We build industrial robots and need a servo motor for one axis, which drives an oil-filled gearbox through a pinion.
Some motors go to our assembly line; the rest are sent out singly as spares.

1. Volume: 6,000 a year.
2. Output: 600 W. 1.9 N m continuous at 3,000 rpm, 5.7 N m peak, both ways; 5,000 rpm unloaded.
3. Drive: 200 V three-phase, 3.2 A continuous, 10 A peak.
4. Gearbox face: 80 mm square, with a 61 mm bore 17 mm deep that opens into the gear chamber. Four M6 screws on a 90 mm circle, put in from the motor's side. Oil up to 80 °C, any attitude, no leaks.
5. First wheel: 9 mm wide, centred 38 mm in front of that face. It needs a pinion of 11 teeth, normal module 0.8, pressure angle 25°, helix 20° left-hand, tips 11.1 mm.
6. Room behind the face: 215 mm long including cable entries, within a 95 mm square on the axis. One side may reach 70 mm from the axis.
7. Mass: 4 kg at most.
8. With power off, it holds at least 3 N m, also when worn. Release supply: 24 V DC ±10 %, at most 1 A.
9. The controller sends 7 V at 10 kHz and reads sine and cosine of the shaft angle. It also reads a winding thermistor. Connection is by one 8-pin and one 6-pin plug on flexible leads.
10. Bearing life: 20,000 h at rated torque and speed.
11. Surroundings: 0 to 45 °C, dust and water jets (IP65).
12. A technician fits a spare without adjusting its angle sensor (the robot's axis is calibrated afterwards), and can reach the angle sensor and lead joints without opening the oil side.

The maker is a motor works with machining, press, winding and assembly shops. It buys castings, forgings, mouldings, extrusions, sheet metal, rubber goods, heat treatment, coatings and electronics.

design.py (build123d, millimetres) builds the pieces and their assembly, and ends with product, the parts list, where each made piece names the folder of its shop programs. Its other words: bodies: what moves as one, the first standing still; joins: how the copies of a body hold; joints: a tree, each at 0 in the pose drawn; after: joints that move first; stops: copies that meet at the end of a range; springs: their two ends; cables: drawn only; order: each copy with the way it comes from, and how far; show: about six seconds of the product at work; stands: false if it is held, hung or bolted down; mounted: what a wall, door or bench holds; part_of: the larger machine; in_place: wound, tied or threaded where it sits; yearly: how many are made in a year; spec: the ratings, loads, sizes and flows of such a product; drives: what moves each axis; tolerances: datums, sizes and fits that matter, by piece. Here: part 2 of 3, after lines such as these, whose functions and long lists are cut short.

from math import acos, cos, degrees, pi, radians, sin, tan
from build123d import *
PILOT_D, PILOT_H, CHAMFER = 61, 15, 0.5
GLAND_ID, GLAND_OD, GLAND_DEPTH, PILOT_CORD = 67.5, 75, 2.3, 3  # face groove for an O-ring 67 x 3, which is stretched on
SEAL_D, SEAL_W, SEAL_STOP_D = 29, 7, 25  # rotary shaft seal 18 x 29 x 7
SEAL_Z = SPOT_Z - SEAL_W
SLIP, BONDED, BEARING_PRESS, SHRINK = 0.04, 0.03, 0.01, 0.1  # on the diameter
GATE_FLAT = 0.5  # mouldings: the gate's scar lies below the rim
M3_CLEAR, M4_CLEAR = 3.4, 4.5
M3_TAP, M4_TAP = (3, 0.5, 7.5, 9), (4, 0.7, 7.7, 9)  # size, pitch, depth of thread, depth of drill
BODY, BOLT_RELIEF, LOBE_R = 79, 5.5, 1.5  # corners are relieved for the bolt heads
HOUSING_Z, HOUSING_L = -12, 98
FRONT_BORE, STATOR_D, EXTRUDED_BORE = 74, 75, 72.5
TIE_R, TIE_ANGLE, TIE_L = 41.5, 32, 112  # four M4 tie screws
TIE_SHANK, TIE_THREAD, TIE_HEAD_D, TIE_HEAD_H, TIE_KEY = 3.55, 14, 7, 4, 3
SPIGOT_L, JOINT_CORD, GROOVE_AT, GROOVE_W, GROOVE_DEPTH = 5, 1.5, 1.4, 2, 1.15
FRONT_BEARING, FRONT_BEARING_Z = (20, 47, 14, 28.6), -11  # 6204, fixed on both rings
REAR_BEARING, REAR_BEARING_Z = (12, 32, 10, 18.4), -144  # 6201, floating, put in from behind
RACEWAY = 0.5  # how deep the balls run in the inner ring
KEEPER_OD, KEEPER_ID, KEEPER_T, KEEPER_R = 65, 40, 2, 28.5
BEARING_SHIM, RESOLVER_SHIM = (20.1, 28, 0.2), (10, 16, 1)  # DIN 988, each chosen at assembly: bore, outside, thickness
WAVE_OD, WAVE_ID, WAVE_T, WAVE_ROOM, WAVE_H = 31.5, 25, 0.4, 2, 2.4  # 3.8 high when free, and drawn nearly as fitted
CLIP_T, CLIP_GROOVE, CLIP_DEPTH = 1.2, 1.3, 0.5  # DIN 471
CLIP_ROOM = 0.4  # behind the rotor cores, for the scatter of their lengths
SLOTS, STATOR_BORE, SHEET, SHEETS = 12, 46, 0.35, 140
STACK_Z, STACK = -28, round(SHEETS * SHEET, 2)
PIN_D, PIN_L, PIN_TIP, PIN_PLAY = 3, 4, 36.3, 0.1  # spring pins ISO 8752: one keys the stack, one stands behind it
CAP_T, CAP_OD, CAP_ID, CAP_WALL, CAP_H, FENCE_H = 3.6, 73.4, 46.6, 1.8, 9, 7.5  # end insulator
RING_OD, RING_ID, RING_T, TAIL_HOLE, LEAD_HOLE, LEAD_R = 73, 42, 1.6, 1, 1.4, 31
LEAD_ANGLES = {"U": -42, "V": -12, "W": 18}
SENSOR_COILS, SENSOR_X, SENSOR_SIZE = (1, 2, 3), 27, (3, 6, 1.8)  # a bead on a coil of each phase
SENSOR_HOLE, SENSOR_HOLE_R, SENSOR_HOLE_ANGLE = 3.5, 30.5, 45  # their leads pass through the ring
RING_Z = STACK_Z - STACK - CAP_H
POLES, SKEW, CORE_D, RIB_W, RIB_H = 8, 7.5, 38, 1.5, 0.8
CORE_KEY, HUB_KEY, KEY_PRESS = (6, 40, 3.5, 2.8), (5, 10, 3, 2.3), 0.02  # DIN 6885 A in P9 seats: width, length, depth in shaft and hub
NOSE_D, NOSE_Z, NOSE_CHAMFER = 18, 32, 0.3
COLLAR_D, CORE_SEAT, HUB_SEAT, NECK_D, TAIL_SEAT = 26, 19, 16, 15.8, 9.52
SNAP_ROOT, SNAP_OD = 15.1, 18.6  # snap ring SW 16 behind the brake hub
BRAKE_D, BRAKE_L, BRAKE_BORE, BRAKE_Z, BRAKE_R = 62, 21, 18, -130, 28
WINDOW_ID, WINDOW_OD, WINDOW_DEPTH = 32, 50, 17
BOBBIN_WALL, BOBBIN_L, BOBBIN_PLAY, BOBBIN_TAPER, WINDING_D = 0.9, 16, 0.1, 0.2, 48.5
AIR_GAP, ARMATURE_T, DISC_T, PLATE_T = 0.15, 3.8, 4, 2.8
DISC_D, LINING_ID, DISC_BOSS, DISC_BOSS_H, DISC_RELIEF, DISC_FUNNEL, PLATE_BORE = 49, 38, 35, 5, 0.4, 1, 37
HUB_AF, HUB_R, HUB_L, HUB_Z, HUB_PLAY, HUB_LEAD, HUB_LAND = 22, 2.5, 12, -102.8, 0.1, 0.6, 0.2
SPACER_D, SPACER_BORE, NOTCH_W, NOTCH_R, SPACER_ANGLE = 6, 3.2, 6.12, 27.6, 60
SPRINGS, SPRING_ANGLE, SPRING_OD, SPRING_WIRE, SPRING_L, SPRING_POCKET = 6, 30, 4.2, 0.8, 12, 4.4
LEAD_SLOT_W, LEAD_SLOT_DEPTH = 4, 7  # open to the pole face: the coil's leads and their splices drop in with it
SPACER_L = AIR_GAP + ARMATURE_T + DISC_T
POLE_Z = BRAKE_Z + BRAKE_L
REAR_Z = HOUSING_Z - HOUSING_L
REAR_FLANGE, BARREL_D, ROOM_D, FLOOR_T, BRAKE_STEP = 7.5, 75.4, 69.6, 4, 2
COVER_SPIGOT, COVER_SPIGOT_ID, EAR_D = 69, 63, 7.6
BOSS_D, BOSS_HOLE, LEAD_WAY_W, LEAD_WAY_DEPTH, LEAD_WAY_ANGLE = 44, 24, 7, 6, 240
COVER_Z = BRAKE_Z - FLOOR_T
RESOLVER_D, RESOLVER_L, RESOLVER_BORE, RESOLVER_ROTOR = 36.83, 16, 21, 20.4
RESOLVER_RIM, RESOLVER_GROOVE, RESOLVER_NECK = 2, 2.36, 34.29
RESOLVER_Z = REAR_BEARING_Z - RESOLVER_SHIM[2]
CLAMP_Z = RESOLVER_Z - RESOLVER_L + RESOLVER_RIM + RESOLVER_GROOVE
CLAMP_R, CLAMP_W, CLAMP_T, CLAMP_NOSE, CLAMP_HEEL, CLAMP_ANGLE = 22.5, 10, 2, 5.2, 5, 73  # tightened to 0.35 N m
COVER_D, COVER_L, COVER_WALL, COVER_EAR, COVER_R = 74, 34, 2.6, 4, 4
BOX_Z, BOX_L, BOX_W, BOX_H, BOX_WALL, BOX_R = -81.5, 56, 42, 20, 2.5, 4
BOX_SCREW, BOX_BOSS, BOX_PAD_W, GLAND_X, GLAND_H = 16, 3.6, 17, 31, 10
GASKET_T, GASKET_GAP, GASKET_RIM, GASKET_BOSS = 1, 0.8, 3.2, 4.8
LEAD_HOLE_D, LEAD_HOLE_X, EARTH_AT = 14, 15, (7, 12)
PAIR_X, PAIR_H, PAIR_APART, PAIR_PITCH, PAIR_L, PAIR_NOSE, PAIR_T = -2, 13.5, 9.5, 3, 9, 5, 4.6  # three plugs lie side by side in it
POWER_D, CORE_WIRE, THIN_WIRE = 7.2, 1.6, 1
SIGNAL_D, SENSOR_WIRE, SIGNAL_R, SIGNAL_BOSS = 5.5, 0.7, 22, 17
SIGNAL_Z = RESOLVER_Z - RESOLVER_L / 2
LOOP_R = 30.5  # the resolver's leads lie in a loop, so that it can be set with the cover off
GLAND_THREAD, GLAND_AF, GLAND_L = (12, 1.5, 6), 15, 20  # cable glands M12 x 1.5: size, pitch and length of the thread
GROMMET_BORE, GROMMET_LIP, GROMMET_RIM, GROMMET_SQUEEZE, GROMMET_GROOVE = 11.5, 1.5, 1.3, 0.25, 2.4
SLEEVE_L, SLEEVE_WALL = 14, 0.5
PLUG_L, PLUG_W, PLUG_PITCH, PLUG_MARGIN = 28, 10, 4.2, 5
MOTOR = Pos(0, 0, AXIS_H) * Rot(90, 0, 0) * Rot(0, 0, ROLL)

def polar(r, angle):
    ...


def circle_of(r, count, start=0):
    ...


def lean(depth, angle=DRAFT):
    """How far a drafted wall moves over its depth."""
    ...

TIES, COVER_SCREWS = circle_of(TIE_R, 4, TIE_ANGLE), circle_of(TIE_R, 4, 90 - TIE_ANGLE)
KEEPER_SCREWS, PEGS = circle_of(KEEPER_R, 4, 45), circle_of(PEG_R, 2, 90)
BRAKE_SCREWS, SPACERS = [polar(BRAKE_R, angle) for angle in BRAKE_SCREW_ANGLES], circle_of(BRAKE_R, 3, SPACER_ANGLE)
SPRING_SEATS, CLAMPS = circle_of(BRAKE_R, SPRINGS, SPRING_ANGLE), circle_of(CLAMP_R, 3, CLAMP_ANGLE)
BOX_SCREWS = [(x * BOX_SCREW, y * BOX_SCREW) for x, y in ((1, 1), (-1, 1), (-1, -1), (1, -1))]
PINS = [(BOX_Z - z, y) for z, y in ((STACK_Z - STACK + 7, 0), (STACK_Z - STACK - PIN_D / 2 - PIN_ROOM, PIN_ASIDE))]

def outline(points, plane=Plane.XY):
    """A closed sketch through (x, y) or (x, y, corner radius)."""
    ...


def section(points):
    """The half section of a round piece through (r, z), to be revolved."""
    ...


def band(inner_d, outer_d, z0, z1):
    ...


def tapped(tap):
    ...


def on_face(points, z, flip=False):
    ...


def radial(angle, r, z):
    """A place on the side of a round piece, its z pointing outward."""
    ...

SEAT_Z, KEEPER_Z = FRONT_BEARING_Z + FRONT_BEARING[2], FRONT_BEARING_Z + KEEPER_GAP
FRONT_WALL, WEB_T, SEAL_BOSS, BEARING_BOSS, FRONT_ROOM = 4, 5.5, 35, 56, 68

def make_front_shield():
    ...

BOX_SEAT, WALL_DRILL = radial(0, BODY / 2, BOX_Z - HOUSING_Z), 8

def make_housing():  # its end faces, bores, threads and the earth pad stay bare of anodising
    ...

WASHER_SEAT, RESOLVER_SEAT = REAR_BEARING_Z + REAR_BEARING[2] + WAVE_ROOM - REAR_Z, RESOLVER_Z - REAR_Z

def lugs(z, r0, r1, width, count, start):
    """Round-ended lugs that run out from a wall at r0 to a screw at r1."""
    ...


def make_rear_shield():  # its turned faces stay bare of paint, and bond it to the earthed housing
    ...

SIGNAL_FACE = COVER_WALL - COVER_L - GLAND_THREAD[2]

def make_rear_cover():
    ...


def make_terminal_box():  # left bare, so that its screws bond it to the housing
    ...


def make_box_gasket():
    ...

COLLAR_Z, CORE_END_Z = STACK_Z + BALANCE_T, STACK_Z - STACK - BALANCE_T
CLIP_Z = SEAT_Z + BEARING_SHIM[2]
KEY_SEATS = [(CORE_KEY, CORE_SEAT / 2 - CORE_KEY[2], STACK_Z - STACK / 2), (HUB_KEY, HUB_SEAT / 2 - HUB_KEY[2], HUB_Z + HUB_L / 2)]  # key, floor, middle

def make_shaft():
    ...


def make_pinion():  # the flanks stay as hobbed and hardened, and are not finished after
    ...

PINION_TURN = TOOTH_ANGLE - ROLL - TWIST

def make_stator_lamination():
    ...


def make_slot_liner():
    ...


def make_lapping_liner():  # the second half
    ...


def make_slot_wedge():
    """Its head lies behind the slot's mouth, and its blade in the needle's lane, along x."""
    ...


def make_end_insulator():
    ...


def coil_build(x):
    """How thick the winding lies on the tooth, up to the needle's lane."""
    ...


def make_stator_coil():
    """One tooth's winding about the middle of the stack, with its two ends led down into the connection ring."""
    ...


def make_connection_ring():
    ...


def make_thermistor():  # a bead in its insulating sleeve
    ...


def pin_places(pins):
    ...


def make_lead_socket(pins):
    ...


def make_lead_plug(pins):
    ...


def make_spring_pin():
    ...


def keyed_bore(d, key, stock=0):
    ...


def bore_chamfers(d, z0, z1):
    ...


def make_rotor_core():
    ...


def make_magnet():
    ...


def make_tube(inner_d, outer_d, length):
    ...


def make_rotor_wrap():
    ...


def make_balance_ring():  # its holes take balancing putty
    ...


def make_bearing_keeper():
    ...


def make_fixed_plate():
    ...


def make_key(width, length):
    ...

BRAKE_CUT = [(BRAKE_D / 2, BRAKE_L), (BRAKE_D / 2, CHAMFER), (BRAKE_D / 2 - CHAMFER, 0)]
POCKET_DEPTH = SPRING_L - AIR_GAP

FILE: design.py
def make_brake_body():
    with BuildPart() as body:
        revolve(section([(BRAKE_BORE / 2, BRAKE_L), *BRAKE_CUT, (BRAKE_BORE / 2, 0)]), Axis.Z)
        revolve(band(WINDOW_ID, WINDOW_OD, BRAKE_L - WINDOW_DEPTH, BRAKE_L), Axis.Z, mode=Mode.SUBTRACT)
        with Locations(*on_face(SPRING_SEATS, BRAKE_L)):
            Hole(SPRING_POCKET / 2, depth=POCKET_DEPTH)
        with Locations(*on_face(SPACERS, BRAKE_L), *on_face(BRAKE_SCREWS, 0, flip=True)):
            add(tapped(M3_TAP), mode=Mode.SUBTRACT)
        with Locations((BRAKE_R, 0, BRAKE_L)):
            Box(BRAKE_D - WINDOW_OD, LEAD_SLOT_W, 2 * LEAD_SLOT_DEPTH, mode=Mode.SUBTRACT)
    return body.part


BOBBIN_ID, BOBBIN_OD = WINDOW_ID + 2 * BOBBIN_PLAY, WINDOW_OD - 2 * BOBBIN_PLAY


def winding_room(outer_d):
    root = BOBBIN_ID / 2 + BOBBIN_WALL + BOBBIN_TAPER
    cheek = BOBBIN_WALL + BOBBIN_TAPER * (BOBBIN_OD - outer_d) / (BOBBIN_OD - 2 * root)
    return section([(root, BOBBIN_WALL + BOBBIN_TAPER), (outer_d / 2, cheek), (outer_d / 2, BOBBIN_L - cheek), (root, BOBBIN_L - BOBBIN_WALL - BOBBIN_TAPER)])


def make_brake_bobbin():
    with BuildPart() as bobbin:
        revolve(section([(BOBBIN_ID / 2, 0), (BOBBIN_OD / 2, 0), (BOBBIN_OD / 2, BOBBIN_L), (BOBBIN_ID / 2 + BOBBIN_TAPER, BOBBIN_L)]), Axis.Z)
        revolve(winding_room(BOBBIN_OD), Axis.Z, mode=Mode.SUBTRACT)
        split(bisect_by=Plane.ZX.offset(BOBBIN_OD / 2 - GATE_FLAT), keep=Keep.BOTTOM)
    return bobbin.part


def make_brake_coil():
    with BuildPart() as coil:
        revolve(winding_room(WINDING_D), Axis.Z)
    return coil.part


def make_potting():
    return make_tube(WINDOW_ID, WINDOW_OD, WINDOW_DEPTH - BOBBIN_L - 0.3)


def make_armature():
    with BuildPart() as armature:
        with BuildSketch():
            Circle(BRAKE_D / 2)
            Circle(BRAKE_BORE / 2, mode=Mode.SUBTRACT)
            add(lugs(0, NOTCH_R, BRAKE_D / 2 + 2, NOTCH_W, 3, SPACER_ANGLE), mode=Mode.SUBTRACT)  # the spacers take its torque
        extrude(amount=ARMATURE_T)
    return armature.part


def square(across, radius, z):
    """The hub's outline, with a corner on x for its keyway."""
    with BuildSketch(Plane.XY.offset(z)) as sketch:
        RectangleRounded(across, across, radius, rotation=45)
    return sketch.sketch


def disc_blank(stock=0):
    """The friction disc as moulded, with stock on the two faces that rub and in its square hole."""
    top, rim, hole = DISC_T + DISC_BOSS_H, DISC_D / 2, HUB_AF + HUB_PLAY - 0.3
    step = [(DISC_BOSS / 2, DISC_T - DISC_RELIEF), (LINING_ID / 2 - DISC_RELIEF, DISC_T - DISC_RELIEF), (LINING_ID / 2 + stock, DISC_T + stock)]
    with BuildPart() as disc:
        revolve(section([(0, top), (DISC_BOSS / 2 - lean(top - DISC_T, 3), top), *step, (rim - lean(DISC_T + stock, 1), DISC_T + stock), (rim + lean(stock, 1), -stock),
                         (LINING_ID / 2 + stock, -stock), (LINING_ID / 2 - DISC_RELIEF, DISC_RELIEF), (0, DISC_RELIEF)]), Axis.Z)
        extrude(square(hole, HUB_R - 0.3, top), dir=(0, 0, -1), amount=top, taper=0.6, mode=Mode.SUBTRACT)
        extrude(square(HUB_AF + 2 * DISC_FUNNEL, HUB_R + 1.2, top), dir=(0, 0, -1), amount=2 * DISC_FUNNEL, taper=45, mode=Mode.SUBTRACT)  # it finds the hub
    return disc.part


def make_friction_disc():
    with BuildPart() as disc:
        add(disc_blank())
        extrude(square(HUB_AF + HUB_PLAY, HUB_R - 0.2, 0), amount=DISC_T + DISC_BOSS_H, mode=Mode.SUBTRACT)
    return disc.part


def hub_blank():
    """The hub without its bore. The lead-in at its rear end stops at a land, as a punch needs."""
    with BuildPart() as hub:
        extrude(square(HUB_AF, HUB_R, HUB_LEAD), amount=HUB_L - HUB_LEAD)
        extrude(square(HUB_AF - 2 * HUB_LAND, HUB_R - HUB_LAND, HUB_LEAD), dir=(0, 0, -1), amount=HUB_LEAD, taper=45)
    return hub.part


def make_brake_hub():
    with BuildPart() as hub:
        add(hub_blank())
        extrude(keyed_bore(HUB_SEAT, HUB_KEY), amount=HUB_L, mode=Mode.SUBTRACT)
        revolve(bore_chamfers(HUB_SEAT, 0, HUB_L), Axis.Z, mode=Mode.SUBTRACT)
    return hub.part


def make_snap_ring():
    with BuildPart() as ring:
        revolve(band(SNAP_ROOT, SNAP_OD, 0, CLIP_T), Axis.Z, revolution_arc=340)
    return ring.part


def make_brake_spacer():
    return make_tube(SPACER_BORE, SPACER_D, SPACER_L)


def make_brake_spring():
    return make_tube(SPRING_OD - 2 * SPRING_WIRE, SPRING_OD, SPRING_L)


CLAMP_POINTS = [(CLAMP_HEEL, -CLAMP_W / 2, 2), (CLAMP_HEEL, CLAMP_W / 2, 2), (-CLAMP_NOSE, CLAMP_W / 2, 0.8), (-CLAMP_NOSE, -CLAMP_W / 2, 0.8)]


def make_resolver_clamp():
    with BuildPart() as clamp:
        extrude(outline(CLAMP_POINTS), dir=(0, 0, 1), amount=CLAMP_T)
        Hole(M3_CLEAR / 2)
    return clamp.part


def make_resolver_stator():
    with BuildPart() as stator:
        revolve(band(RESOLVER_BORE, RESOLVER_D, 0, RESOLVER_L), Axis.Z)
        for z in (RESOLVER_RIM, RESOLVER_L - RESOLVER_RIM - RESOLVER_GROOVE):
            revolve(band(RESOLVER_NECK, RESOLVER_D + 1, z, z + RESOLVER_GROOVE), Axis.Z, mode=Mode.SUBTRACT)
    return stator.part


def make_resolver_rotor():
    with BuildPart() as rotor:
        revolve(band(TAIL_SEAT, 13, 0, RESOLVER_L), Axis.Z)
        for z in (1.5, 9):  # rotary transformer, then the wound rotor
            revolve(band(13, RESOLVER_ROTOR, z, z + 5.5), Axis.Z)
    return rotor.part


def make_shaft_seal():
    rim, lip = SEAL_D / 2 + 0.1, NOSE_D / 2 - 0.15
    with BuildPart() as seal:
        revolve(section([(rim, 0), (rim, SEAL_W, 0.7), (rim - 1.8, SEAL_W, 0.7), (rim - 2, 1.6, 0.5), (lip + 1.6, 1.6, 0.5), (lip + 1.5, 3.6), (lip + 2.5, 4.4, 0.5),
                         (lip + 2.5, SEAL_W - 0.8, 0.8), (lip + 0.9, SEAL_W - 0.8), (lip, SEAL_W - 2), (lip + 0.7, 2), (lip, 0.3), (lip + 0.5, 0)]), Axis.Z)
    return seal.part


def make_o_ring(bore, cord):
    with BuildPart() as ring:
        Torus((bore + cord) / 2, cord / 2)
    return ring.part


def ball_track(bearing, play=0):
    """The room that the balls sweep, which reaches into the inner ring's raceway."""
    ball = bearing[2] / 4
    return Pos(0, 0, bearing[2] / 2) * Torus(bearing[3] / 2 + ball - RACEWAY, ball + play, mode=Mode.PRIVATE)


def make_inner_ring(bearing):
    with BuildPart() as ring:
        revolve(band(bearing[0], bearing[3], 0, bearing[2]), Axis.Z)
        add(ball_track(bearing, SLIP / 2), mode=Mode.SUBTRACT)
    return ring.part


def make_outer_ring(bearing):  # balls, cage and shields are drawn as one with it
    with BuildPart() as ring:
        revolve(band(bearing[3] + 0.6, bearing[1], 0, bearing[2]), Axis.Z)
        add(ball_track(bearing))
    return ring.part


def make_circlip(shaft_d):
    root = shaft_d / 2 - CLIP_DEPTH
    with BuildPart() as clip:
        with BuildSketch():
            with Locations((-0.6, 0)):
                Circle(root + 2)
            with GridLocations(0, 5, 1, 2), Locations((root + 1.8, 0)):
                Circle(2)
                Circle(1, mode=Mode.SUBTRACT)
            Circle(root, mode=Mode.SUBTRACT)
            with Locations((root + 2, 0)):
                Rectangle(6, 1.6, mode=Mode.SUBTRACT)
        extrude(amount=CLIP_T)
    return clip.part


def make_wave_washer():
    steps, rise = 18, (WAVE_H - WAVE_T) / 2
    with BuildPart() as washer:
        for start in (0, 180):
            for angle in (start + 180 * k / steps for k in range(steps + 1)):
                with BuildSketch(Plane.XZ.rotated((0, 0, angle))):
                    with Locations(((WAVE_OD + WAVE_ID) / 4, rise * sin(radians(3 * angle)))):
                        Rectangle((WAVE_OD - WAVE_ID) / 2, WAVE_T)
            loft()
    return washer.part


def make_screw(d, length, head_d, head_h, key):
    with BuildPart() as screw:
        revolve(section([(0, head_h), (head_d / 2, head_h, head_h / 8), (head_d / 2, 0), (d / 2, 0), (d / 2, -length), (0, -length)]), Axis.Z)
        with BuildSketch(Plane.XY.offset(head_h)):
            RegularPolygon(key / 2, 6, major_radius=False)
        extrude(amount=-head_h / 2, mode=Mode.SUBTRACT)
    return screw.part


TIE_HEAD = [(0, TIE_HEAD_H), (TIE_HEAD_D / 2 - 0.4, TIE_HEAD_H), (TIE_HEAD_D / 2, TIE_HEAD_H - 0.4), (TIE_HEAD_D / 2, 0), (TIE_SHANK / 2 + 0.2, 0), (TIE_SHANK / 2, -0.2)]


def make_tie_screw():  # its shank stays at the size that the thread is rolled from
    major, run_out = M4_TAP[0] / 2, TIE_THREAD - TIE_L
    with BuildPart() as screw:
        revolve(section([*TIE_HEAD, (TIE_SHANK / 2, run_out), (major, run_out), (major, -TIE_L), (0, -TIE_L)]), Axis.Z)
        with BuildSketch(Plane.XY.offset(TIE_HEAD_H)):
            RegularPolygon(TIE_KEY / 2, 6, major_radius=False)
        extrude(amount=-TIE_HEAD_H / 2, mode=Mode.SUBTRACT)
    return screw.part


def make_earth_lug():
    with BuildPart() as lug:
        with BuildSketch():
            Circle(4)
            with Locations((4.5, 0)):
                Rectangle(5, 2.6)
            Circle(2.15, mode=Mode.SUBTRACT)
        extrude(amount=0.8)
        with BuildSketch(Plane.YZ.offset(6)):
            with Locations((0, 1.5)):
                Circle(1.5)
                Circle(CORE_WIRE / 2, mode=Mode.SUBTRACT)
        extrude(amount=4)
    return lug.part


def make_toothed_washer():  # its teeth are drawn pressed flat
    with BuildPart() as washer:
        with BuildSketch():
            Circle(4)
            Circle(2.15, mode=Mode.SUBTRACT)
            with PolarLocations(4, 8):
                Rectangle(1.8, 1, mode=Mode.SUBTRACT)
        extrude(amount=0.5)
    return washer.part


def make_grommet():
    """It lines the hole through which the leads leave the housing. Its origin lies on the outside of the wall."""
    bore, neck, rim, wall = GROMMET_BORE / 2, LEAD_HOLE_D / 2 + GROMMET_SQUEEZE, LEAD_HOLE_D / 2 + GROMMET_RIM, GROMMET_GROOVE
    with BuildPart() as grommet:
        revolve(section([(bore, GROMMET_LIP, 0.8), (rim, GROMMET_LIP, 1), (rim, 0), (neck, 0), (neck, -wall), (rim, -wall),
                         (bore + 1, -wall - GROMMET_LIP), (bore, -wall - GROMMET_LIP, 0.5)]), Axis.Z)
    return grommet.part


def make_gland(cable_d):  # drawn as one piece, with its cap nut closed on the sheath
    size, _, length = GLAND_THREAD
    with BuildPart() as gland:
        revolve(section([(cable_d / 2, -length), (size / 2, -length), (size / 2, 6), (GLAND_AF / 2 - 0.2, 6), (GLAND_AF / 2 - 0.2, GLAND_L, 3), (cable_d / 2, GLAND_L)]), Axis.Z)
        for z, high in ((0, 3.5), (6, 8)):
            with BuildSketch(Plane.XY.offset(z)):
                RegularPolygon(GLAND_AF / 2, 6, major_radius=False, rotation=30)
                Circle(cable_d / 2, mode=Mode.SUBTRACT)
            extrude(amount=high)
    return gland.part


def make_shrink_sleeve(cable_d):
    """It covers the end of the sheath and necks down on the cores."""
    big, small = cable_d / 2, cable_d / 2 - 1.2
    inside = [(big, 0), (big, SLEEVE_L * 0.6), (small, SLEEVE_L * 0.8), (small, SLEEVE_L)]
    with BuildPart() as sleeve:
        revolve(section([*inside, *[(r + SLEEVE_WALL, z) for r, z in inside[::-1]]]), Axis.Z)
    return sleeve.part


def cavities(rows):
    """(y, z) of the contacts, row by row from the top."""
    return [(side * PLUG_PITCH / 2, ((rows - 1) / 2 - row) * PLUG_PITCH) for row in range(rows) for side in (-1, 1)]


def make_plug(rows):
    """A two-row crimp housing with its pins, along x from the face where the wires enter."""
    high = (rows - 1) * PLUG_PITCH + 2 * PLUG_MARGIN
    with BuildPart() as plug:
        with BuildSketch(Plane.YZ):
            RectangleRounded(PLUG_W, high, 0.6)
        extrude(amount=PLUG_L)
        with BuildSketch(Plane.YZ):
            with Locations(*cavities(rows)):
                Rectangle(3.2, 3.2)
        extrude(amount=4, mode=Mode.SUBTRACT)
        with BuildSketch(Plane.YZ.offset(PLUG_L)):  # keyed shroud round the pins
            Rectangle(PLUG_W - 2, high - 2)
            with Locations((PLUG_W / 2 - 1, high / 2 - 1)):
                Rectangle(2, 2, rotation=45, mode=Mode.SUBTRACT)
            with Locations(*cavities(rows)):
                Circle(0.6, mode=Mode.SUBTRACT)
        extrude(amount=-9, mode=Mode.SUBTRACT)
        with Locations((5, -PLUG_W / 4, 0)):  # stops for a panel
            Box(3, PLUG_W / 2 - 1, high + 2.4)
        with BuildSketch(Plane.XY.offset(high / 2 - 5)):  # latch lever
            side = PLUG_W / 2
            Polygon((12, side - 1), (15, side - 1), (15, side + 1.2), (22, side + 1.2), (22, side + 0.4), (24, side + 1.4), (24, side + 2.4),
                    (1, side + 2.4), (1, side + 3.2), (-1, side + 3.2), (-1, side + 1.2), (12, side + 1.2), align=None)
        extrude(amount=3)
    return plug.part


def at(z, angle=0, flip=False):
    """A place on the motor's axis."""
    return MOTOR * Pos(0, 0, z) * Rot(0, 0, angle) * Rot(180 * flip, 0, 0)


def spots(points, z, flip=False):
    return [MOTOR * place for place in on_face(points, z, flip)]


def point(place, x=0, y=0, z=0):
    return [round(v, 3) for v in (place * Pos(x, y, z)).position]


def way(place, x=0, y=0, z=0):
    return [round(v, 4) for v in ((place * Pos(x, y, z)).position - place.position).normalized()]


STACK_MID_Z, ROW_Z = STACK_Z - STACK / 2, (STACK_Z - STACK / 4, STACK_Z - STACK * 3 / 4)
SLOT_ANGLES = [360 * k / SLOTS for k in range(SLOTS)]
MAGNET_PLACES = [at(z, side * SKEW / 2 + 360 * (k + 0.5) / POLES) for z, side in zip(ROW_Z, (1, -1)) for k in range(POLES)]
GROOVE_MID = GROOVE_AT + GROOVE_W / 2
PLATE_Z, WINDOW_Z = POLE_Z + SPACER_L, POLE_Z - WINDOW_DEPTH
BOX = at(HOUSING_Z) * BOX_SEAT
LUG = BOX * Pos(*EARTH_AT, 0.5) * Rot(0, 0, 180)
PHASE_PAIR, BRAKE_PAIR = (BOX * Pos(PAIR_X, y, PAIR_H) for y in (0, -PAIR_APART))
SENSOR_PAIR = BOX * Pos(PAIR_X - PAIR_NOSE / 2, PAIR_APART, PAIR_H) * Rot(0, 0, 180)  # turned round, so that it can't be crossed with the brake's
SENSORS = [at(STACK_Z - STACK - CAP_T - coil_build(SENSOR_X), SLOT_ANGLES[k], flip=True) * Pos(SENSOR_X, 0, 0) * Rot(0, -180 / SLOTS, 0) for k in SENSOR_COILS]
POWER_EXIT = BOX * radial(0, GLAND_X, GASKET_GAP + GLAND_H)
SIGNAL_EXIT = at(COVER_Z + SIGNAL_FACE, flip=True) * Pos(SIGNAL_R, 0, 0)
POWER_SLEEVE = Plane((-90, 101, 58), z_dir=(0.66, 0.72, 0.2)).location
POWER_PLUG = Pos(-65.5, 121, 62) * Rot(8, -11, 0) * Rot(0, 0, 54)
SIGNAL_SLEEVE = Plane((-20, 238, SIGNAL_D / 2 + 1.5), z_dir=(-1, 0, 0)).location
SIGNAL_PLUG = Pos(-52, 238, PLUG_W / 2) * Rot(0, 0, 180) * Rot(90, 0, 0)

if __name__ == "__main__":
    lamination, liner, insulator, coil = make_stator_lamination(), make_slot_liner(), make_end_insulator(), make_stator_coil()
    wedge, core, magnet, balance_ring = make_slot_wedge(), make_rotor_core(), make_magnet(), make_balance_ring()
    spring, spacer, clamp = make_brake_spring(), make_brake_spacer(), make_resolver_clamp()
    m3x8, m3x10, m3x16, m3x25 = (make_screw(3, length, 5.5, 3, 2.5) for length in (8, 10, 16, 25))
    tie_screw, thermistor, pin, lapping_liner = make_tie_screw(), make_thermistor(), make_spring_pin(), make_lapping_liner()
    assembly = Compound(children=[
        at(0) * make_front_shield(),  # Front shield-1
        at(PILOT_CORD / 2 - GLAND_DEPTH) * make_o_ring(GLAND_ID - 0.5, PILOT_CORD),  # Pilot O-ring-1
        at(SEAL_Z) * make_shaft_seal(),  # Shaft seal-1
        at(0) * make_shaft(),  # Shaft-1
        at(NOSE_Z, PINION_TURN) * make_pinion(),  # Pinion-1
        at(FRONT_BEARING_Z) * make_inner_ring(FRONT_BEARING),  # Front bearing inner ring-1
        at(FRONT_BEARING_Z) * make_outer_ring(FRONT_BEARING),  # Front bearing outer ring-1
        at(SEAT_Z) * make_tube(*BEARING_SHIM),  # Bearing shim-1
        at(CLIP_Z) * make_circlip(FRONT_BEARING[0]),  # Bearing circlip-1
        at(FRONT_BEARING_Z - KEEPER_T) * make_bearing_keeper(),  # Bearing keeper-1
        *[place * m3x8 for place in spots(KEEPER_SCREWS, FRONT_BEARING_Z - KEEPER_T, flip=True)],  # Keeper screw, thread lock
        at(KEY_SEATS[0][2]) * Pos(KEY_SEATS[0][1], 0, 0) * make_key(*CORE_KEY[:2]),  # Rotor key-1
        *[at(z, flip=row == 1) * core for row, z in enumerate(ROW_Z)],  # Rotor core
        *[place * magnet for place in MAGNET_PLACES],  # Rotor magnet
        at(STACK_Z - STACK) * make_rotor_wrap(),  # Rotor wrap-1
        *[at(z) * balance_ring for z in (STACK_Z, CORE_END_Z)],  # Balance ring
        at(CORE_END_Z - CLIP_ROOM - CLIP_T) * make_circlip(CORE_SEAT),  # Rotor circlip-1
        at(HOUSING_Z) * make_housing(),  # Housing-1
        at(HOUSING_Z - GROOVE_MID) * make_o_ring(FRONT_BORE - 2 * JOINT_CORD, JOINT_CORD),  # Front O-ring-1
        *[at(STACK_Z - SHEET * (k + 1)) * lamination for k in range(SHEETS)],  # Stator lamination
        *[at(STACK_MID_Z, angle) * liner for angle in SLOT_ANGLES],  # Slot liner
        *[at(STACK_MID_Z, angle, flip=True) * lapping_liner for angle in SLOT_ANGLES],  # Lapping liner
        *[at(STACK_MID_Z, angle + 180 / SLOTS) * wedge for angle in SLOT_ANGLES],  # Slot wedge
        at(STACK_Z) * insulator,  # End insulator-1
        at(STACK_Z - STACK, flip=True) * insulator,  # End insulator-2
        *[at(STACK_MID_Z, angle) * coil for angle in SLOT_ANGLES],  # Stator coil
        *[place * thermistor for place in SENSORS],  # Thermistor
        at(RING_Z, flip=True) * make_connection_ring(),  # Connection ring-1
        *[BOX * Pos(x, y, PIN_TIP - BODY / 2) * pin for x, y in PINS],  # Stator pin
        at(KEY_SEATS[1][2]) * Pos(KEY_SEATS[1][1], 0, 0) * make_key(*HUB_KEY[:2]),  # Hub key-1
        at(HUB_Z) * make_brake_hub(),  # Brake hub-1
        at(HUB_Z - CLIP_T - 0.1) * make_snap_ring(),  # Hub snap ring-1
        at(BRAKE_Z) * make_brake_body(),  # Brake body-1
        at(WINDOW_Z) * make_brake_bobbin(),  # Brake bobbin-1
        at(WINDOW_Z) * make_brake_coil(),  # Brake coil-1
        at(WINDOW_Z + BOBBIN_L) * make_potting(),  # Potting-1
        *[place * spring for place in spots(SPRING_SEATS, POLE_Z - POCKET_DEPTH)],  # Brake spring
        *[place * spacer for place in spots(SPACERS, POLE_Z)],  # Brake spacer
        at(POLE_Z + AIR_GAP) * make_armature(),  # Brake armature-1
        at(PLATE_Z - DISC_T) * make_friction_disc(),  # Friction disc-1
        at(PLATE_Z) * make_fixed_plate(),  # Fixed plate-1
        *[place * m3x16 for place in spots(SPACERS, PLATE_Z + PLATE_T)],  # Plate screw, thread lock
        at(REAR_BEARING_Z) * make_inner_ring(REAR_BEARING),  # Rear bearing inner ring-1
        at(REAR_BEARING_Z) * make_outer_ring(REAR_BEARING),  # Rear bearing outer ring-1
        at(REAR_Z + WASHER_SEAT - WAVE_ROOM / 2) * make_wave_washer(),  # Wave washer-1
        at(REAR_Z) * make_rear_shield(),  # Rear shield-1
        at(REAR_Z + GROOVE_MID) * make_o_ring(STATOR_D - 2 * JOINT_CORD, JOINT_CORD),  # Rear O-ring-1
        *[place * m3x10 for place in spots(BRAKE_SCREWS, COVER_Z, flip=True)],  # Brake screw, thread lock
        *[place * tie_screw for place in spots(TIES, REAR_Z - REAR_FLANGE, flip=True)],  # Tie screw, thread lock
        at(RESOLVER_Z) * make_tube(*RESOLVER_SHIM),  # Resolver shim-1
        at(RESOLVER_Z - RESOLVER_L) * make_resolver_rotor(),  # Resolver rotor-1
        at(RESOLVER_Z - RESOLVER_L) * make_resolver_stator(),  # Resolver stator-1
        at(RESOLVER_Z - RESOLVER_L - 1) * make_tube(4.3, 12, 1),  # Resolver washer-1
        at(RESOLVER_Z - RESOLVER_L - 1, flip=True) * make_screw(4, 10, 7.6, 2.2, 2.5),  # Resolver screw, thread lock-1
        *[at(CLAMP_Z - CLAMP_T, CLAMP_ANGLE + 120 * k) * Pos(CLAMP_R, 0, 0) * clamp for k in range(3)],  # Resolver clamp
        *[place * m3x8 for place in spots(CLAMPS, CLAMP_Z - CLAMP_T, flip=True)],  # Clamp screw, thread lock
        at(COVER_Z) * make_rear_cover(),  # Rear cover-1

        at(COVER_Z - GROOVE_MID) * make_o_ring(COVER_SPIGOT - 2 * JOINT_CORD, JOINT_CORD),  # Cover O-ring-1
        *[place * m3x10 for place in spots(COVER_SCREWS, COVER_Z - COVER_EAR, flip=True)],  # Cover screw, thread lock
        BOX * Pos(LEAD_HOLE_X, 0) * make_grommet(),  # Power grommet-1
        LUG * Pos(0, 0, -0.5) * make_toothed_washer(),  # Earth toothed washer-1
        LUG * make_earth_lug(),  # Earth lug-1
        LUG * Pos(0, 0, 0.8) * make_tube(4.3, 8, 0.5),  # Earth spring washer-1
        LUG * Pos(0, 0, 1.3) * make_screw(4, 6, 7, 4, 3),  # Earth screw-1
        PHASE_PAIR * make_lead_socket(3),  # Phase socket-1
        PHASE_PAIR * make_lead_plug(3),  # Phase plug-1
        BRAKE_PAIR * make_lead_socket(2),  # Brake socket-1
        BRAKE_PAIR * make_lead_plug(2),  # Brake plug-1
        SENSOR_PAIR * make_lead_socket(2),  # Thermistor socket-1
        SENSOR_PAIR * make_lead_plug(2),  # Thermistor plug-1
        BOX * Pos(0, 0, (GASKET_GAP - GASKET_T) / 2) * make_box_gasket(),  # Box gasket-1
        BOX * Pos(0, 0, GASKET_GAP) * make_terminal_box(),  # Terminal box-1
        *[BOX * place * m3x25 for place in on_face(BOX_SCREWS, GASKET_GAP + BOX_H)],  # Box screw, thread lock
        POWER_EXIT * make_gland(POWER_D),  # Power gland-1
        POWER_SLEEVE * make_shrink_sleeve(POWER_D),  # Power sleeve-1
        POWER_PLUG * make_plug(4),  # Power plug-1
        SIGNAL_EXIT * make_gland(SIGNAL_D),  # Resolver gland-1
        SIGNAL_SLEEVE * make_shrink_sleeve(SIGNAL_D),  # Resolver sleeve-1
        SIGNAL_PLUG * make_plug(3),  # Resolver plug-1
    ])


def cable(d, finish, *stations):
    """Each station: a place, a point in it, and the way that the cable runs there."""
    return {"d": d, "finish": finish, "through": [["frame", point(place, *spot), way(place, *heading)] for place, spot, heading in stations]}


def copies(name, count):
    return [f"{name}-{k + 1}" for k in range(count)]


def put(names, start, travel):
    return {"put": [names] if isinstance(names, str) else names, "from": start, "travel": travel}


def bought(name, finish=None, material=None, **more):
    return {"bought": name, **({"finish": finish} if finish else {}), **({"material": material} if material else {}), **more}


def made(name, material, finish):
    return {name: {"folder": name.lower().replace(" ", "_"), "material": material, "finish": finish}}


def seat(d, z, size, **more):
    return {"at": [d / 2, 0, z], "size": size, **more}


def face(r, z, band, angle=0):
    return {"at": [*polar(r, angle), z], "place": band}


def thickness(r, z, band):
    return {"general": "ISO 2768-mK", "datums": [[r, 0, 0]], "features": [face(r, z, band)]}


def gland(cable_d):
    size, pitch, length = GLAND_THREAD
    return bought(f"cable gland M12x1.5, nickel-plated brass, FKM seals, clamps a {cable_d:g} cable", "nickel", "brass", grams=12,
                  threads=[{"male": True, "d": size, "pitch": pitch, "from": [0, 0, 0], "to": [0, 0, -length]}])


def ball_bearing(number, sizes):
    bore, outside, width, _ = sizes
    return bought(f"deep-groove ball bearing {number}-2Z C3, {bore} x {outside} x {width}, shielded, with polyurea grease for 150 C", "steel", "steel")


def pair_part(kind, pins):
    return bought(f"wire-to-wire {kind}, {pins} pins, 3 pitch, 300 V 10 A, 150 C, keyed and latched, with crimp contacts", "black plastic", "PPS-GF40", grams=0.6)


WORLD, UP, DOWN, ALONG, BACKWARD = Location(), (0, 0, 1), (0, 0, -1), (1, 0, 0), (-1, 0, 0)
FRONT, REAR, OUTWARD = way(MOTOR, z=1), way(MOTOR, z=-1), way(MOTOR, x=1)
SHEATH_END = -GLAND_THREAD[2]
# Power plug, pins 1 to 8: lead, colour, diameter, its place in the sheath and in the sleeve, how far it bows upward
POWER_CORES = [("EARTH", "#58c858 plastic", CORE_WIRE, (1, 2), (0, 1.5), 3.2), ("PTC1", "#2848b8 plastic", CORE_WIRE, (-2, 1), (-0.9, 0.1), -1.5),
               ("PTC2", "#2848b8 plastic", CORE_WIRE, (-0.7, 2.1), (-0.2, -0.1), -1.8), ("W", "#8e8280 plastic", CORE_WIRE, (0, 0.3), (-0.8, 0.7), 0.3),
               ("V", "white plastic", CORE_WIRE, (-1.6, -0.7), (0.3, -1.5), -3.2), ("U", "black plastic", CORE_WIRE, (-0.1, -1.5), (0.6, -0.2), -0.5),
               ("BRAKE+", "black plastic", THIN_WIRE, (1.1, -2.3), (-0.9, -0.8), 0.8), ("BRAKE-", "black plastic", THIN_WIRE, (1.7, -1.3), (-1.4, -0.3), 1)]
# Each lead in the terminal box: its place across the box at its contact, and where it passes the grommet
CONTACTS = {**{name: (y, (-1, y * 0.6)) for name, y in zip("UVW", pin_places(3))},
            **{name: (y - PAIR_APART, (1, y / 2.5 - 3.8)) for name, y in zip(("BRAKE+", "BRAKE-"), pin_places(2))},
            **{name: (y + PAIR_APART, (0, y / 3 + 3.8)) for name, y in zip(("PTC1", "PTC2"), pin_places(2))}}
# Resolver plug, pins 1 to 6: R1 and R2 excitation, S1 and S3 cosine, S2 and S4 sine
SIGNAL_CORES = ["#e09090 plastic", "#e8e0a0 plastic", "red plastic", "black plastic", "yellow plastic", "blue plastic"]


def loose_core(finish, d, place, bow, cavity):
    """From the sleeve to its contact in the power plug."""
    start, end = (POWER_SLEEVE * Pos(*place, SLEEVE_L)).position, (POWER_PLUG * Pos(0, *cavity)).position
    middle = (start + end) / 2 + Vector(0, 0, bow)
    return cable(d, finish, (POWER_SLEEVE, (*place, SLEEVE_L * 0.6), UP), (WORLD, tuple(middle), tuple(end - start)), (POWER_PLUG, (4, *cavity), ALONG))


def inner_core(name, finish, d, place):
    """From the sheath's end to its contact in the terminal box, or in a loop to the earth lug: that core is the last to pull tight."""
    start = (POWER_EXIT, (*place, SHEATH_END), DOWN)
    if name == "EARTH":
        loop = [((12, 7.5, 8.5), (-1, 0.7, 0)), ((3, 14.8, 10.5), (-1, 0.2, 0.2)), ((-5.5, 15, 11.8), BACKWARD), ((-10.3, 13.5, 7), (0, -0.3, -1))]
        return cable(d, finish, start, *[(BOX, *station) for station in loop], (LUG, (11.5, 0, 1.5), BACKWARD), (LUG, (6, 0, 1.5), BACKWARD))
    mouth = PAIR_X + PAIR_L - PAIR_NOSE / 2
    return cable(d, finish, start, *[(BOX, (x, CONTACTS[name][0], PAIR_H), BACKWARD) for x in (mouth + 1, mouth - 2)])


def motor_lead(name, finish, d, *inside):
    """Out through the grommet, and in a loop under the plugs to its contact. It is drawn out as the motor is closed, so no slack stays near the rotor."""
    (y, (dx, dy)), mouth, low = CONTACTS[name], PAIR_X - PAIR_L, 3
    bend = (PAIR_H - low) / 2
    return cable(d, finish, *inside, (BOX, (LEAD_HOLE_X + dx, dy, low - 5), UP), (BOX, (LEAD_HOLE_X + dx - 5, dy, low), BACKWARD),
                 (BOX, (mouth, (y + dy) / 2, low), (-1, (y - dy) / 30, 0)), (BOX, (mouth - bend, (3 * y + dy) / 4, low + bend), (0, (y - dy) / 30, 1)),
                 (BOX, (mouth, y, PAIR_H), ALONG), (BOX, (mouth + 2, y, PAIR_H), ALONG))


def phase_lead(name, finish):
    """From its pad on the connection ring, along the housing's wall."""
    pad = at(RING_Z - RING_T, LEAD_ANGLES[name]) * Pos(LEAD_R, 0, 0)
    along = [(at(BOX_Z - LEAD_HOLE_X + 2.5, LEAD_ANGLES[name] + 16), (LEAD_R - 1, 0, 0), (0, 1, -0.2))] if name == "U" else []
    return motor_lead(name, finish, CORE_WIRE, (pad, (0, 0, 0), DOWN), *along)


def brake_lead(name, side):
    """From the coil, through the slot in the outer pole, and forward along the outside of the brake."""
    slot, gap = at(POLE_Z - LEAD_SLOT_DEPTH + 2), BRAKE_D / 2 + 1.8
    return motor_lead(name, "yellow plastic", THIN_WIRE, (slot, (WINDING_D / 2, side * 0.6, 0), ALONG), (slot, (gap - 3.5, side * 0.6, 0), ALONG), (slot, (gap, side * 0.6, 3.5), UP),
                      (at(PLATE_Z - 1), (gap, CONTACTS[name][1][1] * 0.8, 0), (0, -0.2, 1)))


def bead(k, end, x=0):
    """Where a wire leaves a thermistor bead: end is 1 toward the next coil, -1 toward the one before."""
    return SENSORS[k], (x, -end * SENSOR_SIZE[1] / 2, SENSOR_SIZE[2] / 2)


def sensor_lead(name, side, *under_ring):
    """From a bead, through the hole in the connection ring, and along the housing's wall."""
    hole = at(RING_Z, SENSOR_HOLE_ANGLE) * Pos(SENSOR_HOLE_R + side * 0.5, 0, 0)
    return motor_lead(name, "#2848b8 plastic", SENSOR_WIRE, *under_ring, (hole, (0, 0, -RING_T), DOWN),
                      (at(BOX_Z - LEAD_HOLE_X + 0.5, SENSOR_HOLE_ANGLE - 18), (LEAD_R + side * 0.5, 0, 0), (0, -1, -0.2)))


def resolver_lead(finish, up, out):
    """From the sheath's end, round the boss inside the cover, and in through its notch."""
    loop = [(at(SIGNAL_Z - up, angle), (r + out, 0, 0), (0, 1, 0)) for angle, r in ((45, LOOP_R), (110, LOOP_R), (165, LOOP_R), (220, LOOP_R - 1))]
    return cable(THIN_WIRE, finish, (SIGNAL_EXIT, (out, -up, SHEATH_END), DOWN), (at(SIGNAL_Z - 3.5 - up, 14), (SIGNAL_R + 3.5 + out, 0, 0), (0.6, 1, 0.6)), *loop,
                 *[(at(SIGNAL_Z - up, LEAD_WAY_ANGLE), (d / 2, out, 0), BACKWARD) for d in (BOSS_D + 1, RESOLVER_D)])


LAMINATIONS, COILS, LINERS, MAGNETS = copies("Stator lamination", SHEETS), copies("Stator coil", SLOTS), copies("Slot liner", SLOTS), copies("Rotor magnet", 2 * POLES)
WEDGES, BEADS, PAIRS = copies("Slot wedge", SLOTS), copies("Thermistor", 3), ("Phase", "Brake", "Thermistor")
RESOLVER = "frameless resolver size 15, one pole pair, 7 V 10 kHz, ratio 0.5"

product = {
    "name": "Robot axis AC servo motor, 600 W, with pinion, brake and resolver",
    "yearly": 6000,
    "part_of": "industrial robot",
    "stands": False,
    "mounted": ["Front shield-1"],
    "pieces": {
        **made("Front shield", "aluminium A380", "aluminium"),
        **made("Housing", "aluminium 6063-T6", "black anodised aluminium"),
        **made("Rear shield", "aluminium A380", "black paint"),
        **made("Rear cover", "aluminium A380", "black paint"),
        **made("Shaft", "alloy steel 42CrMo4", "steel"),
        **made("Pinion", "case-hardening steel 16MnCr5", "steel"),
        **made("Bearing keeper", "structural steel S355", "zinc steel"),
        **made("Stator lamination", "electrical steel M270-35A", "steel"),
        **made("Terminal box", "aluminium A380", "aluminium"),
        **made("Box gasket", "rubber FKM", "black rubber"),
        **made("Slot liner", "PEN", "white plastic"),
        **made("Lapping liner", "PEN", "white plastic"),
        **made("Slot wedge", "PPS-GF40", "#b8a888 plastic"),
        **made("End insulator", "PPS-GF40", "#b8a888 plastic"),
        **made("Connection ring", "FR4", "green plastic"),
        **made("Rotor core", "sintered steel", "steel"),
        **made("Balance ring", "stainless steel 304", "stainless steel"),
        **made("Brake hub", "sintered steel", "steel"),
        **made("Brake body", "mild steel S235", "zinc steel"),
        **made("Brake bobbin", "PPS-GF40", "#b8a888 plastic"),
        **made("Brake armature", "steel DC01", "steel"),
        **made("Friction disc", "bakelite", "#5a4632 plastic"),
        **made("Fixed plate", "steel DC01", "steel"),
        **made("Brake spacer", "stainless steel 303", "stainless steel"),
        **made("Brake spring", "spring steel", "steel"),
        **made("Resolver clamp", "steel C45", "zinc steel"),
        "Tie screw, thread lock": {"folder": "tie_screw", "material": "bolt steel 23MnB4", "finish": "blackened steel"},
        "Stator coil": bought("enamelled copper wire 0.6, grade 2, class 200, 49 turns, 0.41 ohm", "copper", "copper", grams=17),
        "Brake coil": bought("enamelled copper wire 0.28, class 200, 1000 turns, 36 ohm, 24 V DC 16 W, for a holding brake of 3.4 N m", "copper", "copper", grams=71),
        "Potting": bought("epoxy potting resin", "black plastic", "epoxy", grams=1),
        "Rotor magnet": bought("NdFeB arc magnet N42SH, 24.3 x 13.5 x 3, nickel plated", "nickel", "NdFeB", grams=5.9),
        "Rotor wrap": bought("glass-fibre banding tape with epoxy", "#3c3c34 plastic", "glass fibre", grams=4),
        "Rotor key": bought("parallel key DIN 6885 A 6x6x40", "steel", "steel C45"),
        "Hub key": bought("parallel key DIN 6885 A 5x5x10", "steel", "steel C45"),
        "Hub snap ring": bought("snap ring SW 16x1.2", "blackened steel", "spring steel", flexible=True),
        "Stator pin": bought("spring pin ISO 8752 3x4", "blackened steel", "spring steel"),
        "Bearing shim": bought("shim ring DIN 988 20x28, chosen from 0.1 to 0.4 to leave under 0.05 of end play", "steel", "steel"),
        "Resolver shim": bought("shim ring DIN 988 10x16, chosen from 0.8 to 1.5 to bring rotor and stator flush", "steel", "steel"),
        "Thermistor": bought("bead of a triple PTC thermistor 140 C, DIN 44082, sleeved for 4 kV, with PTFE leads", "#c87830 plastic", "ceramic", grams=0.2),
        "Front bearing inner ring": ball_bearing(6204, FRONT_BEARING),
        "Front bearing outer ring": ball_bearing(6204, FRONT_BEARING),
        "Rear bearing inner ring": ball_bearing(6201, REAR_BEARING),
        "Rear bearing outer ring": ball_bearing(6201, REAR_BEARING),
        "Bearing circlip": bought("circlip DIN 471 20x1.2", "blackened steel", "spring steel", flexible=True),
        "Rotor circlip": bought("circlip DIN 471 19x1.2", "blackened steel", "spring steel", flexible=True),
        "Wave washer": bought("wave spring washer 25 x 31.5 x 0.4 for a 6201 bearing, 90 N at a height of 2", "blackened steel", "spring steel", flexible=True),
        "Resolver stator": bought(RESOLVER, "steel", "steel", grams=58),
        "Resolver rotor": bought(RESOLVER, "copper", "steel", grams=22),
        "Shaft seal": bought("rotary shaft seal 18x29x7 FKM, spring-loaded lip and dust lip", "black rubber", "rubber FKM", grams=6),
        "Pilot O-ring": bought("ORING 67x3", "black rubber", "rubber FKM"),
        "Front O-ring": bought("ORING 71x1.5", "black rubber", "rubber FKM"),
        "Rear O-ring": bought("ORING 72x1.5", "black rubber", "rubber FKM"),
        "Cover O-ring": bought("ORING 66x1.5", "black rubber", "rubber FKM"),
        "Keeper screw, thread lock": bought("ISO4762 M3x8"),
        "Clamp screw, thread lock": bought("ISO4762 M3x8"),
        "Brake screw, thread lock": bought("ISO4762 M3x10"),
        "Cover screw, thread lock": bought("ISO4762 M3x10"),
        "Plate screw, thread lock": bought("ISO4762 M3x16"),
        "Resolver screw, thread lock": bought("ISO7380 M4x10"),
        "Resolver washer": bought("large washer ISO 7093 M4, 4.3 x 12 x 1", "zinc steel", "steel"),
        "Box screw, thread lock": bought("ISO4762 M3x25"),
        "Earth screw": bought("ISO4762 M4x6"),
        "Earth spring washer": bought("curved spring washer DIN 137 A for M4, 4.3 x 8", "zinc steel", "spring steel"),
        "Earth toothed washer": bought("toothed lock washer DIN 6797 A for M4, 4.3 x 8", "zinc steel", "spring steel"),
        "Earth lug": bought("ring terminal M4 for 0.75 mm2, tinned", "tin", "copper"),
        **{f"{name} {kind}": pair_part(kind, pins) for name, pins in zip(PAIRS, (3, 2, 2)) for kind in ("socket", "plug")},
        "Power plug": bought("power connector, 8 pins, 4.2 pitch, 600 V 13 A, keyed, with latch and crimp contacts", "#2c2c32 plastic", "PA6", grams=7),
        "Resolver plug": bought("signal connector, 6 pins, 4.2 pitch, keyed, with latch and crimp contacts", "#2c2c32 plastic", "PA6", grams=5),
        "Power grommet": bought("open grommet for a 14 hole", "black rubber", "silicone"),
        "Power gland": gland(POWER_D),
        "Resolver gland": gland(SIGNAL_D),
        "Power sleeve": bought("heat-shrink sleeve 9.5, 14 long", "#38343a rubber", "rubber"),
        "Resolver sleeve": bought("heat-shrink sleeve 6.4, 14 long", "#38343a rubber", "rubber"),
    },
    "bodies": {
        "frame": ["Front shield-1"],
        "rotor": ["Shaft-1", "Pinion-1", "Front bearing inner ring-1", "Rear bearing inner ring-1", "Bearing circlip-1", "Rotor circlip-1", "Rotor key-1",
                  *copies("Rotor core", 2), *MAGNETS, "Rotor wrap-1", *copies("Balance ring", 2), "Brake hub-1", "Hub key-1", "Hub snap ring-1", "Bearing shim-1", "Resolver shim-1",
                  "Friction disc-1",  # it turns with the hub, but also slides on it and floats in the air gap when released
                  "Resolver rotor-1", "Resolver washer-1", "Resolver screw, thread lock-1"],
        "armature": ["Brake armature-1"],
    },
    "joins": [
        ["Shaft seal-1", "Front shield-1", "press"],
        ["Pilot O-ring-1", "Front shield-1", "press"],  # it only clings to its groove by being stretched
        *[[name, "Shaft-1", "press"] for name in ("Pinion-1", "Front bearing inner ring-1", "Rear bearing inner ring-1", "Rotor key-1", "Hub key-1")],
        *[[name, "Shaft-1", "glue"] for name in (*copies("Rotor core", 2), "Brake hub-1")],  # retaining compound for 180 C takes up the keys' play
        *[[name, f"Rotor core-{1 + k // POLES}", "glue"] for k, name in enumerate(MAGNETS)],
        *[["Rotor wrap-1", name, "glue"] for name in MAGNETS],
        *[[f"Balance ring-{k}", f"Rotor core-{k}", "glue"] for k in (1, 2)],
        *[[a, b, "glue"] for a, b in zip(LAMINATIONS, LAMINATIONS[1:])],  # self-bonding varnish, baked under pressure
        *[[name, "Housing-1", "press"] for name in (*LAMINATIONS, *copies("Stator pin", 2))],  # the housing is shrunk on; above 120 C the pins hold the stack
        *[[name, liner, "glue"] for name, liner in zip(WEDGES, LINERS)],  # the varnish that the wound stator is dipped in
        *[[name, COILS[k], "glue"] for name, k in zip(BEADS, SENSOR_COILS)],
        *[[name, f"End insulator-{k}", "tie"] for name in COILS for k in (1, 2)],  # wound round both, then varnished
        *[[name, "Connection ring-1", "solder"] for name in COILS],
        *[[f"{name} plug-1", f"{name} socket-1", "snap"] for name in PAIRS],
        ["Brake coil-1", "Brake bobbin-1", "linked"], ["Brake bobbin-1", "Potting-1", "glue"], ["Potting-1", "Brake body-1", "glue"],
        ["Power grommet-1", "Housing-1", "snap"],
    ],
    "joints": [
        {"name": "rotor", "type": "hinge", "on": "frame", "moves": "rotor", "at": point(at(0)), "axis": FRONT, "after": {"brake": AIR_GAP}},
        {"name": "brake", "type": "slide", "on": "frame", "moves": "armature", "at": point(at(POLE_Z)), "axis": REAR, "range": [0, AIR_GAP]},  # its coil pulls, its springs return
    ],
    "stops": [{"joint": "brake", "at": 0, "between": ["Brake armature-1", "Friction disc-1"]},
              {"joint": "brake", "at": AIR_GAP, "between": ["Brake armature-1", "Brake body-1"]}],
    # Six springs of 44 N and two faces at 21.9 mm hold 3.4 N m at a friction of 0.3, and 4.6 at 0.4. The coil gives 660 ampere-turns, and 400 at 140 C
    # on 21.6 V. Even then it pulls 435 N over the widest new gap, 0.19, and 283 N, the strongest springs' force, over a gap worn to 0.3
    "springs": [{"copy": f"Brake spring-{k + 1}", "from": ["frame", point(place)], "to": ["armature", point(place, z=SPRING_L)]}
                for k, place in enumerate(spots(SPRING_SEATS, POLE_Z - POCKET_DEPTH))],
    # The winding gives 0.6 N m an ampere at 100 C. The torques hold to 3000 rpm; at 5000 it needs 185 V without load
    "drives": [{"joint": "rotor", "by": ["Stator coil-1", "Rotor magnet-1"], "rated": 1.9, "peak": 5.7, "speed": 30000, "brake": True}],
    # Supplies, all from the robot's controller, which also holds the fuses, the current limit and the stop circuit:
    #   200 V three-phase from the axis drive, 3.2 A rated and 10 A peak: power plug 4 to 6, cores of 0.75 mm2, phase plug, connection ring, 12 coils in star
    #   24 V DC 0.66 A from the brake relay: power plug 7 and 8, brake plug, brake coil; without it the brake closes
    #   thermistor input, 2.5 V: power plug 2 and 3, thermistor plug, three beads in series
    #   earth: power plug 1, earth lug on a bare pad of the housing, which holds the stator
    #   7 V 10 kHz 50 mA from the measuring board, with the sine and cosine inputs: resolver plug 1 to 6, three pairs, resolver stator
    "cables": [
        cable(POWER_D, "#34343c rubber", (POWER_EXIT, (0, 0, SHEATH_END), UP), (POWER_EXIT, (0, 0, GLAND_L + 2), UP), (WORLD, (31, 166, 11), (-0.55, 0.72, -0.42)),
              (WORLD, (2, 180, 3.8), (-1, 0, 0)), (WORLD, (-25, 150, 3.7), (-0.1, -1, 0)), (WORLD, (-29, 113, 3.7), (-0.22, -1, 0)),
              (WORLD, (-43.5, 86, 6), (-0.72, -0.65, 0.24)), (WORLD, (-61, 75.5, 15.5), (-0.72, -0.32, 0.6)), (WORLD, (-80, 67.5, 36), (-0.66, 0, 0.75)),
              (WORLD, (-93, 76.5, 49), (-0.46, 0.79, 0.4)), (POWER_SLEEVE, (0, 0, 0), UP), (POWER_SLEEVE, (0, 0, SLEEVE_L * 0.6), UP)),
        *[loose_core(finish, d, place, bow, cavity) for (_, finish, d, _, place, bow), cavity in zip(POWER_CORES, cavities(4))],
        *[inner_core(name, finish, d, place) for name, finish, d, place, _, _ in POWER_CORES],
        *[phase_lead(name, finish) for name, finish, *_ in POWER_CORES if name in LEAD_ANGLES],
        brake_lead("BRAKE+", -1), brake_lead("BRAKE-", 1),
        sensor_lead("PTC1", -1, (*bead(0, 1, 0.6), (0, -1, 0))),
        *[cable(SENSOR_WIRE, "#2848b8 plastic", (*bead(k, 1, -0.6), (0, -1, 0)), (*bead(k + 1, -1, -0.6), (0, -1, 0))) for k in (0, 1)],
        sensor_lead("PTC2", 1, (*bead(2, -1, 0.6), (0, 1, 0)), (at(RING_Z + 0.9, SLOT_ANGLES[SENSOR_COILS[1]]), (SENSOR_X + 2.5, 0, 0), (0, -1, 0))),
        cable(SIGNAL_D, "#34343c rubber", (SIGNAL_EXIT, (0, 0, SHEATH_END), UP), (SIGNAL_EXIT, (0, 0, GLAND_L + 2), UP),
              (WORLD, (11, 225, 22), (-0.45, 0.65, -0.6)), (SIGNAL_SLEEVE, (0, 0, 0), UP), (SIGNAL_SLEEVE, (0, 0, SLEEVE_L * 0.6), UP)),
        *[cable(THIN_WIRE, finish, (SIGNAL_SLEEVE, (*place, SLEEVE_L * 0.6), UP), (SIGNAL_SLEEVE, (*place, SLEEVE_L), UP), (SIGNAL_PLUG, (4, *cavity), ALONG))
          for finish, place, cavity in zip(SIGNAL_CORES, circle_of(THIN_WIRE, 6), cavities(3))],
        *[resolver_lead(finish, *place) for finish, place in zip(SIGNAL_CORES, circle_of(1.1, 6))],
    ],
    "order": [
        {"group": "stator", "steps": [
            {"put": [LAMINATIONS[0]]}, *[put(name, REAR, 5) for name in LAMINATIONS[1:]],
            put("End insulator-1", FRONT, 10), put(LINERS, REAR, 55), put(copies("Lapping liner", SLOTS), REAR, 55), put("End insulator-2", REAR, 10),
            {"put": COILS, "in_place": "wound"}, put(WEDGES, REAR, 65),
            # A comb holds the trimmed tails upright for the ring, which already has its three leads; all is soldered from behind, then varnished
            put(BEADS, REAR, 15), put("Connection ring-1", REAR, 10)]},
        {"group": "housing", "steps": [
            {"put": ["Housing-1"]}, put("@stator", REAR, 100), put(copies("Stator pin", 2), OUTWARD, 10), put("Power grommet-1", OUTWARD, 10)]},
        {"group": "rotor", "steps": [
            {"put": ["Shaft-1"]}, put("Balance ring-1", REAR, 140), put("Rotor key-1", OUTWARD, 10), put("Rotor core-1", REAR, 140),
            put(MAGNETS[:POLES], REAR, 140), put("Rotor core-2", REAR, 115), put(MAGNETS[POLES:], REAR, 115), {"put": ["Rotor wrap-1"], "in_place": "wound"},
            put("Balance ring-2", REAR, 90), put("Rotor circlip-1", REAR, 90), put("Hub key-1", OUTWARD, 10), put("Brake hub-1", REAR, 75), put("Hub snap ring-1", REAR, 65),
            put("Bearing keeper-1", FRONT, 50), put(["Front bearing inner ring-1", "Front bearing outer ring-1"], FRONT, 50), put("Bearing shim-1", FRONT, 35),
            put("Bearing circlip-1", FRONT, 35), put("Pinion-1", FRONT, 30)]},
        {"group": "brake coil", "steps": [{"put": ["Brake bobbin-1"]}, {"put": ["Brake coil-1"], "in_place": "wound"}]},
        {"group": "brake", "steps": [
            {"put": ["Brake body-1"]}, put("@brake coil", FRONT, 20), {"put": ["Potting-1"], "in_place": "poured"},
            put(copies("Brake spring", SPRINGS), FRONT, 20), put("Brake armature-1", FRONT, 10), put(copies("Brake spacer", 3), FRONT, 10),
            put("Friction disc-1", FRONT, 15), put("Fixed plate-1", FRONT, 15), put(copies("Plate screw, thread lock", 3), FRONT, 20)]},  # a mandrel centres the disc
        {"group": "rear shield", "steps": [
            {"put": ["Rear shield-1"]}, put("Rear O-ring-1", FRONT, 10), put("@brake", FRONT, 35), put(copies("Brake screw, thread lock", 3), REAR, 40)]},
        {"group": "cover", "steps": [{"put": ["Rear cover-1"]}, put("Resolver gland-1", REAR, 10)]},
        {"group": "box", "steps": [{"put": ["Terminal box-1"]}, put("Power gland-1", REAR, 10)]},
        {"put": ["Front shield-1"]},
        put("@rotor", REAR, 70), put(copies("Keeper screw, thread lock", 4), REAR, 160), put("Front O-ring-1", REAR, 160), put("@housing", REAR, 160),
        # The brake's lead, 100 long, goes out through the grommet first; the rotor is turned by its pinion until the hub enters the disc's funnel
        put("@rear shield", REAR, 70), put(copies("Tie screw, thread lock", 4), REAR, 160),
        put("Wave washer-1", REAR, 35), put(["Rear bearing inner ring-1", "Rear bearing outer ring-1"], REAR, 35), put("Resolver shim-1", REAR, 20),
        put("Resolver rotor-1", REAR, 20), put("Resolver washer-1", REAR, 10), put("Resolver screw, thread lock-1", REAR, 15), put("Resolver stator-1", REAR, 25),
        *[put(f"Resolver clamp-{k + 1}", way(MOTOR, *place), 25) for k, place in enumerate(CLAMPS)], put(copies("Clamp screw, thread lock", 3), REAR, 15),
        put("Cover O-ring-1", REAR, 35), put("@cover", REAR, 40), put(copies("Cover screw, thread lock", 4), REAR, 45),
        *[put(name, OUTWARD, 10) for name in ("Box gasket-1", "Earth toothed washer-1", "Earth lug-1", "Earth spring washer-1", "Earth screw-1")],
        *[step for name, start in zip(PAIRS, (REAR, REAR, FRONT)) for step in (put(f"{name} socket-1", OUTWARD, 10), put(f"{name} plug-1", start, 10))],
        put("@box", OUTWARD, 25), put(copies("Box screw, thread lock", 4), OUTWARD, 30),
        put("Shaft seal-1", FRONT, 45), put("Pilot O-ring-1", FRONT, 50),
        # The cables are threaded and wired as each group is built; only their sleeves and plugs are listed
        put("Power sleeve-1", way(POWER_SLEEVE, z=-1), 20), put("Power plug-1", way(POWER_PLUG, z=1), 30),
        put("Resolver sleeve-1", UP, 20), put("Resolver plug-1", UP, 20),
    ],
    "show": [{"move": {"brake": AIR_GAP}, "seconds": 0.5}, {"move": {"rotor": 1080}, "seconds": 2.5}, {"move": {"rotor": 0}, "seconds": 2.5}, {"move": {"brake": 0}, "seconds": 0.5}],
    # Every seat that centres the rotor in the stator lies within 0.0125 of its register's axis. From the front bearing to the rear shield's seats
    # the lengths add up to 0.2 either way, and the bearing's width to 0.12 more: the wave washer presses with 74 to 100 N, and the hub's ring keeps 0.4 from the armature
    "tolerances": {
        "Front shield": {"general": "ISO 2768-mK", "datums": [[GLAND_OD / 2 + 1, 0, 0], [PILOT_D / 2, 0, PILOT_H / 2]], "features": [
            seat(PILOT_D, PILOT_H / 2, "h7"), seat(SEAL_D, SEAL_Z + SEAL_W / 2, "H8", position=0.05),
            seat(FRONT_BEARING[1], FRONT_BEARING_Z / 2, "H7", position=0.02, ra=0.8), seat(FRONT_BORE - SLIP, HOUSING_Z - GROOVE_AT / 2, "h7", position=0.025),
            face(FRONT_BEARING[1] / 2 - 1, SEAT_Z, 0.02, 22.5), face(BEARING_BOSS / 2 - 2, KEEPER_Z, 0.02), face(BODY / 2 - 1, HOUSING_Z, 0.03)]},
        "Housing": {"general": "ISO 2768-mK", "datums": [[BODY / 2 - 1, 0, 0], [FRONT_BORE / 2, 0, -SPIGOT_L]], "features": [
            seat(FRONT_BORE, -SPIGOT_L, "H7"), seat(STATOR_D, -HOUSING_L / 3, [-0.03, 0], position=0.025), face(BODY / 2 - 1, -HOUSING_L, 0.05)]},
        "Stator lamination": {"general": "ISO 2768-mK", "features": [{"at": [0, (STATOR_D + SHRINK) / 2, SHEET / 2], "size": [-0.015, 0.015]}]},  # a carbide die holds this
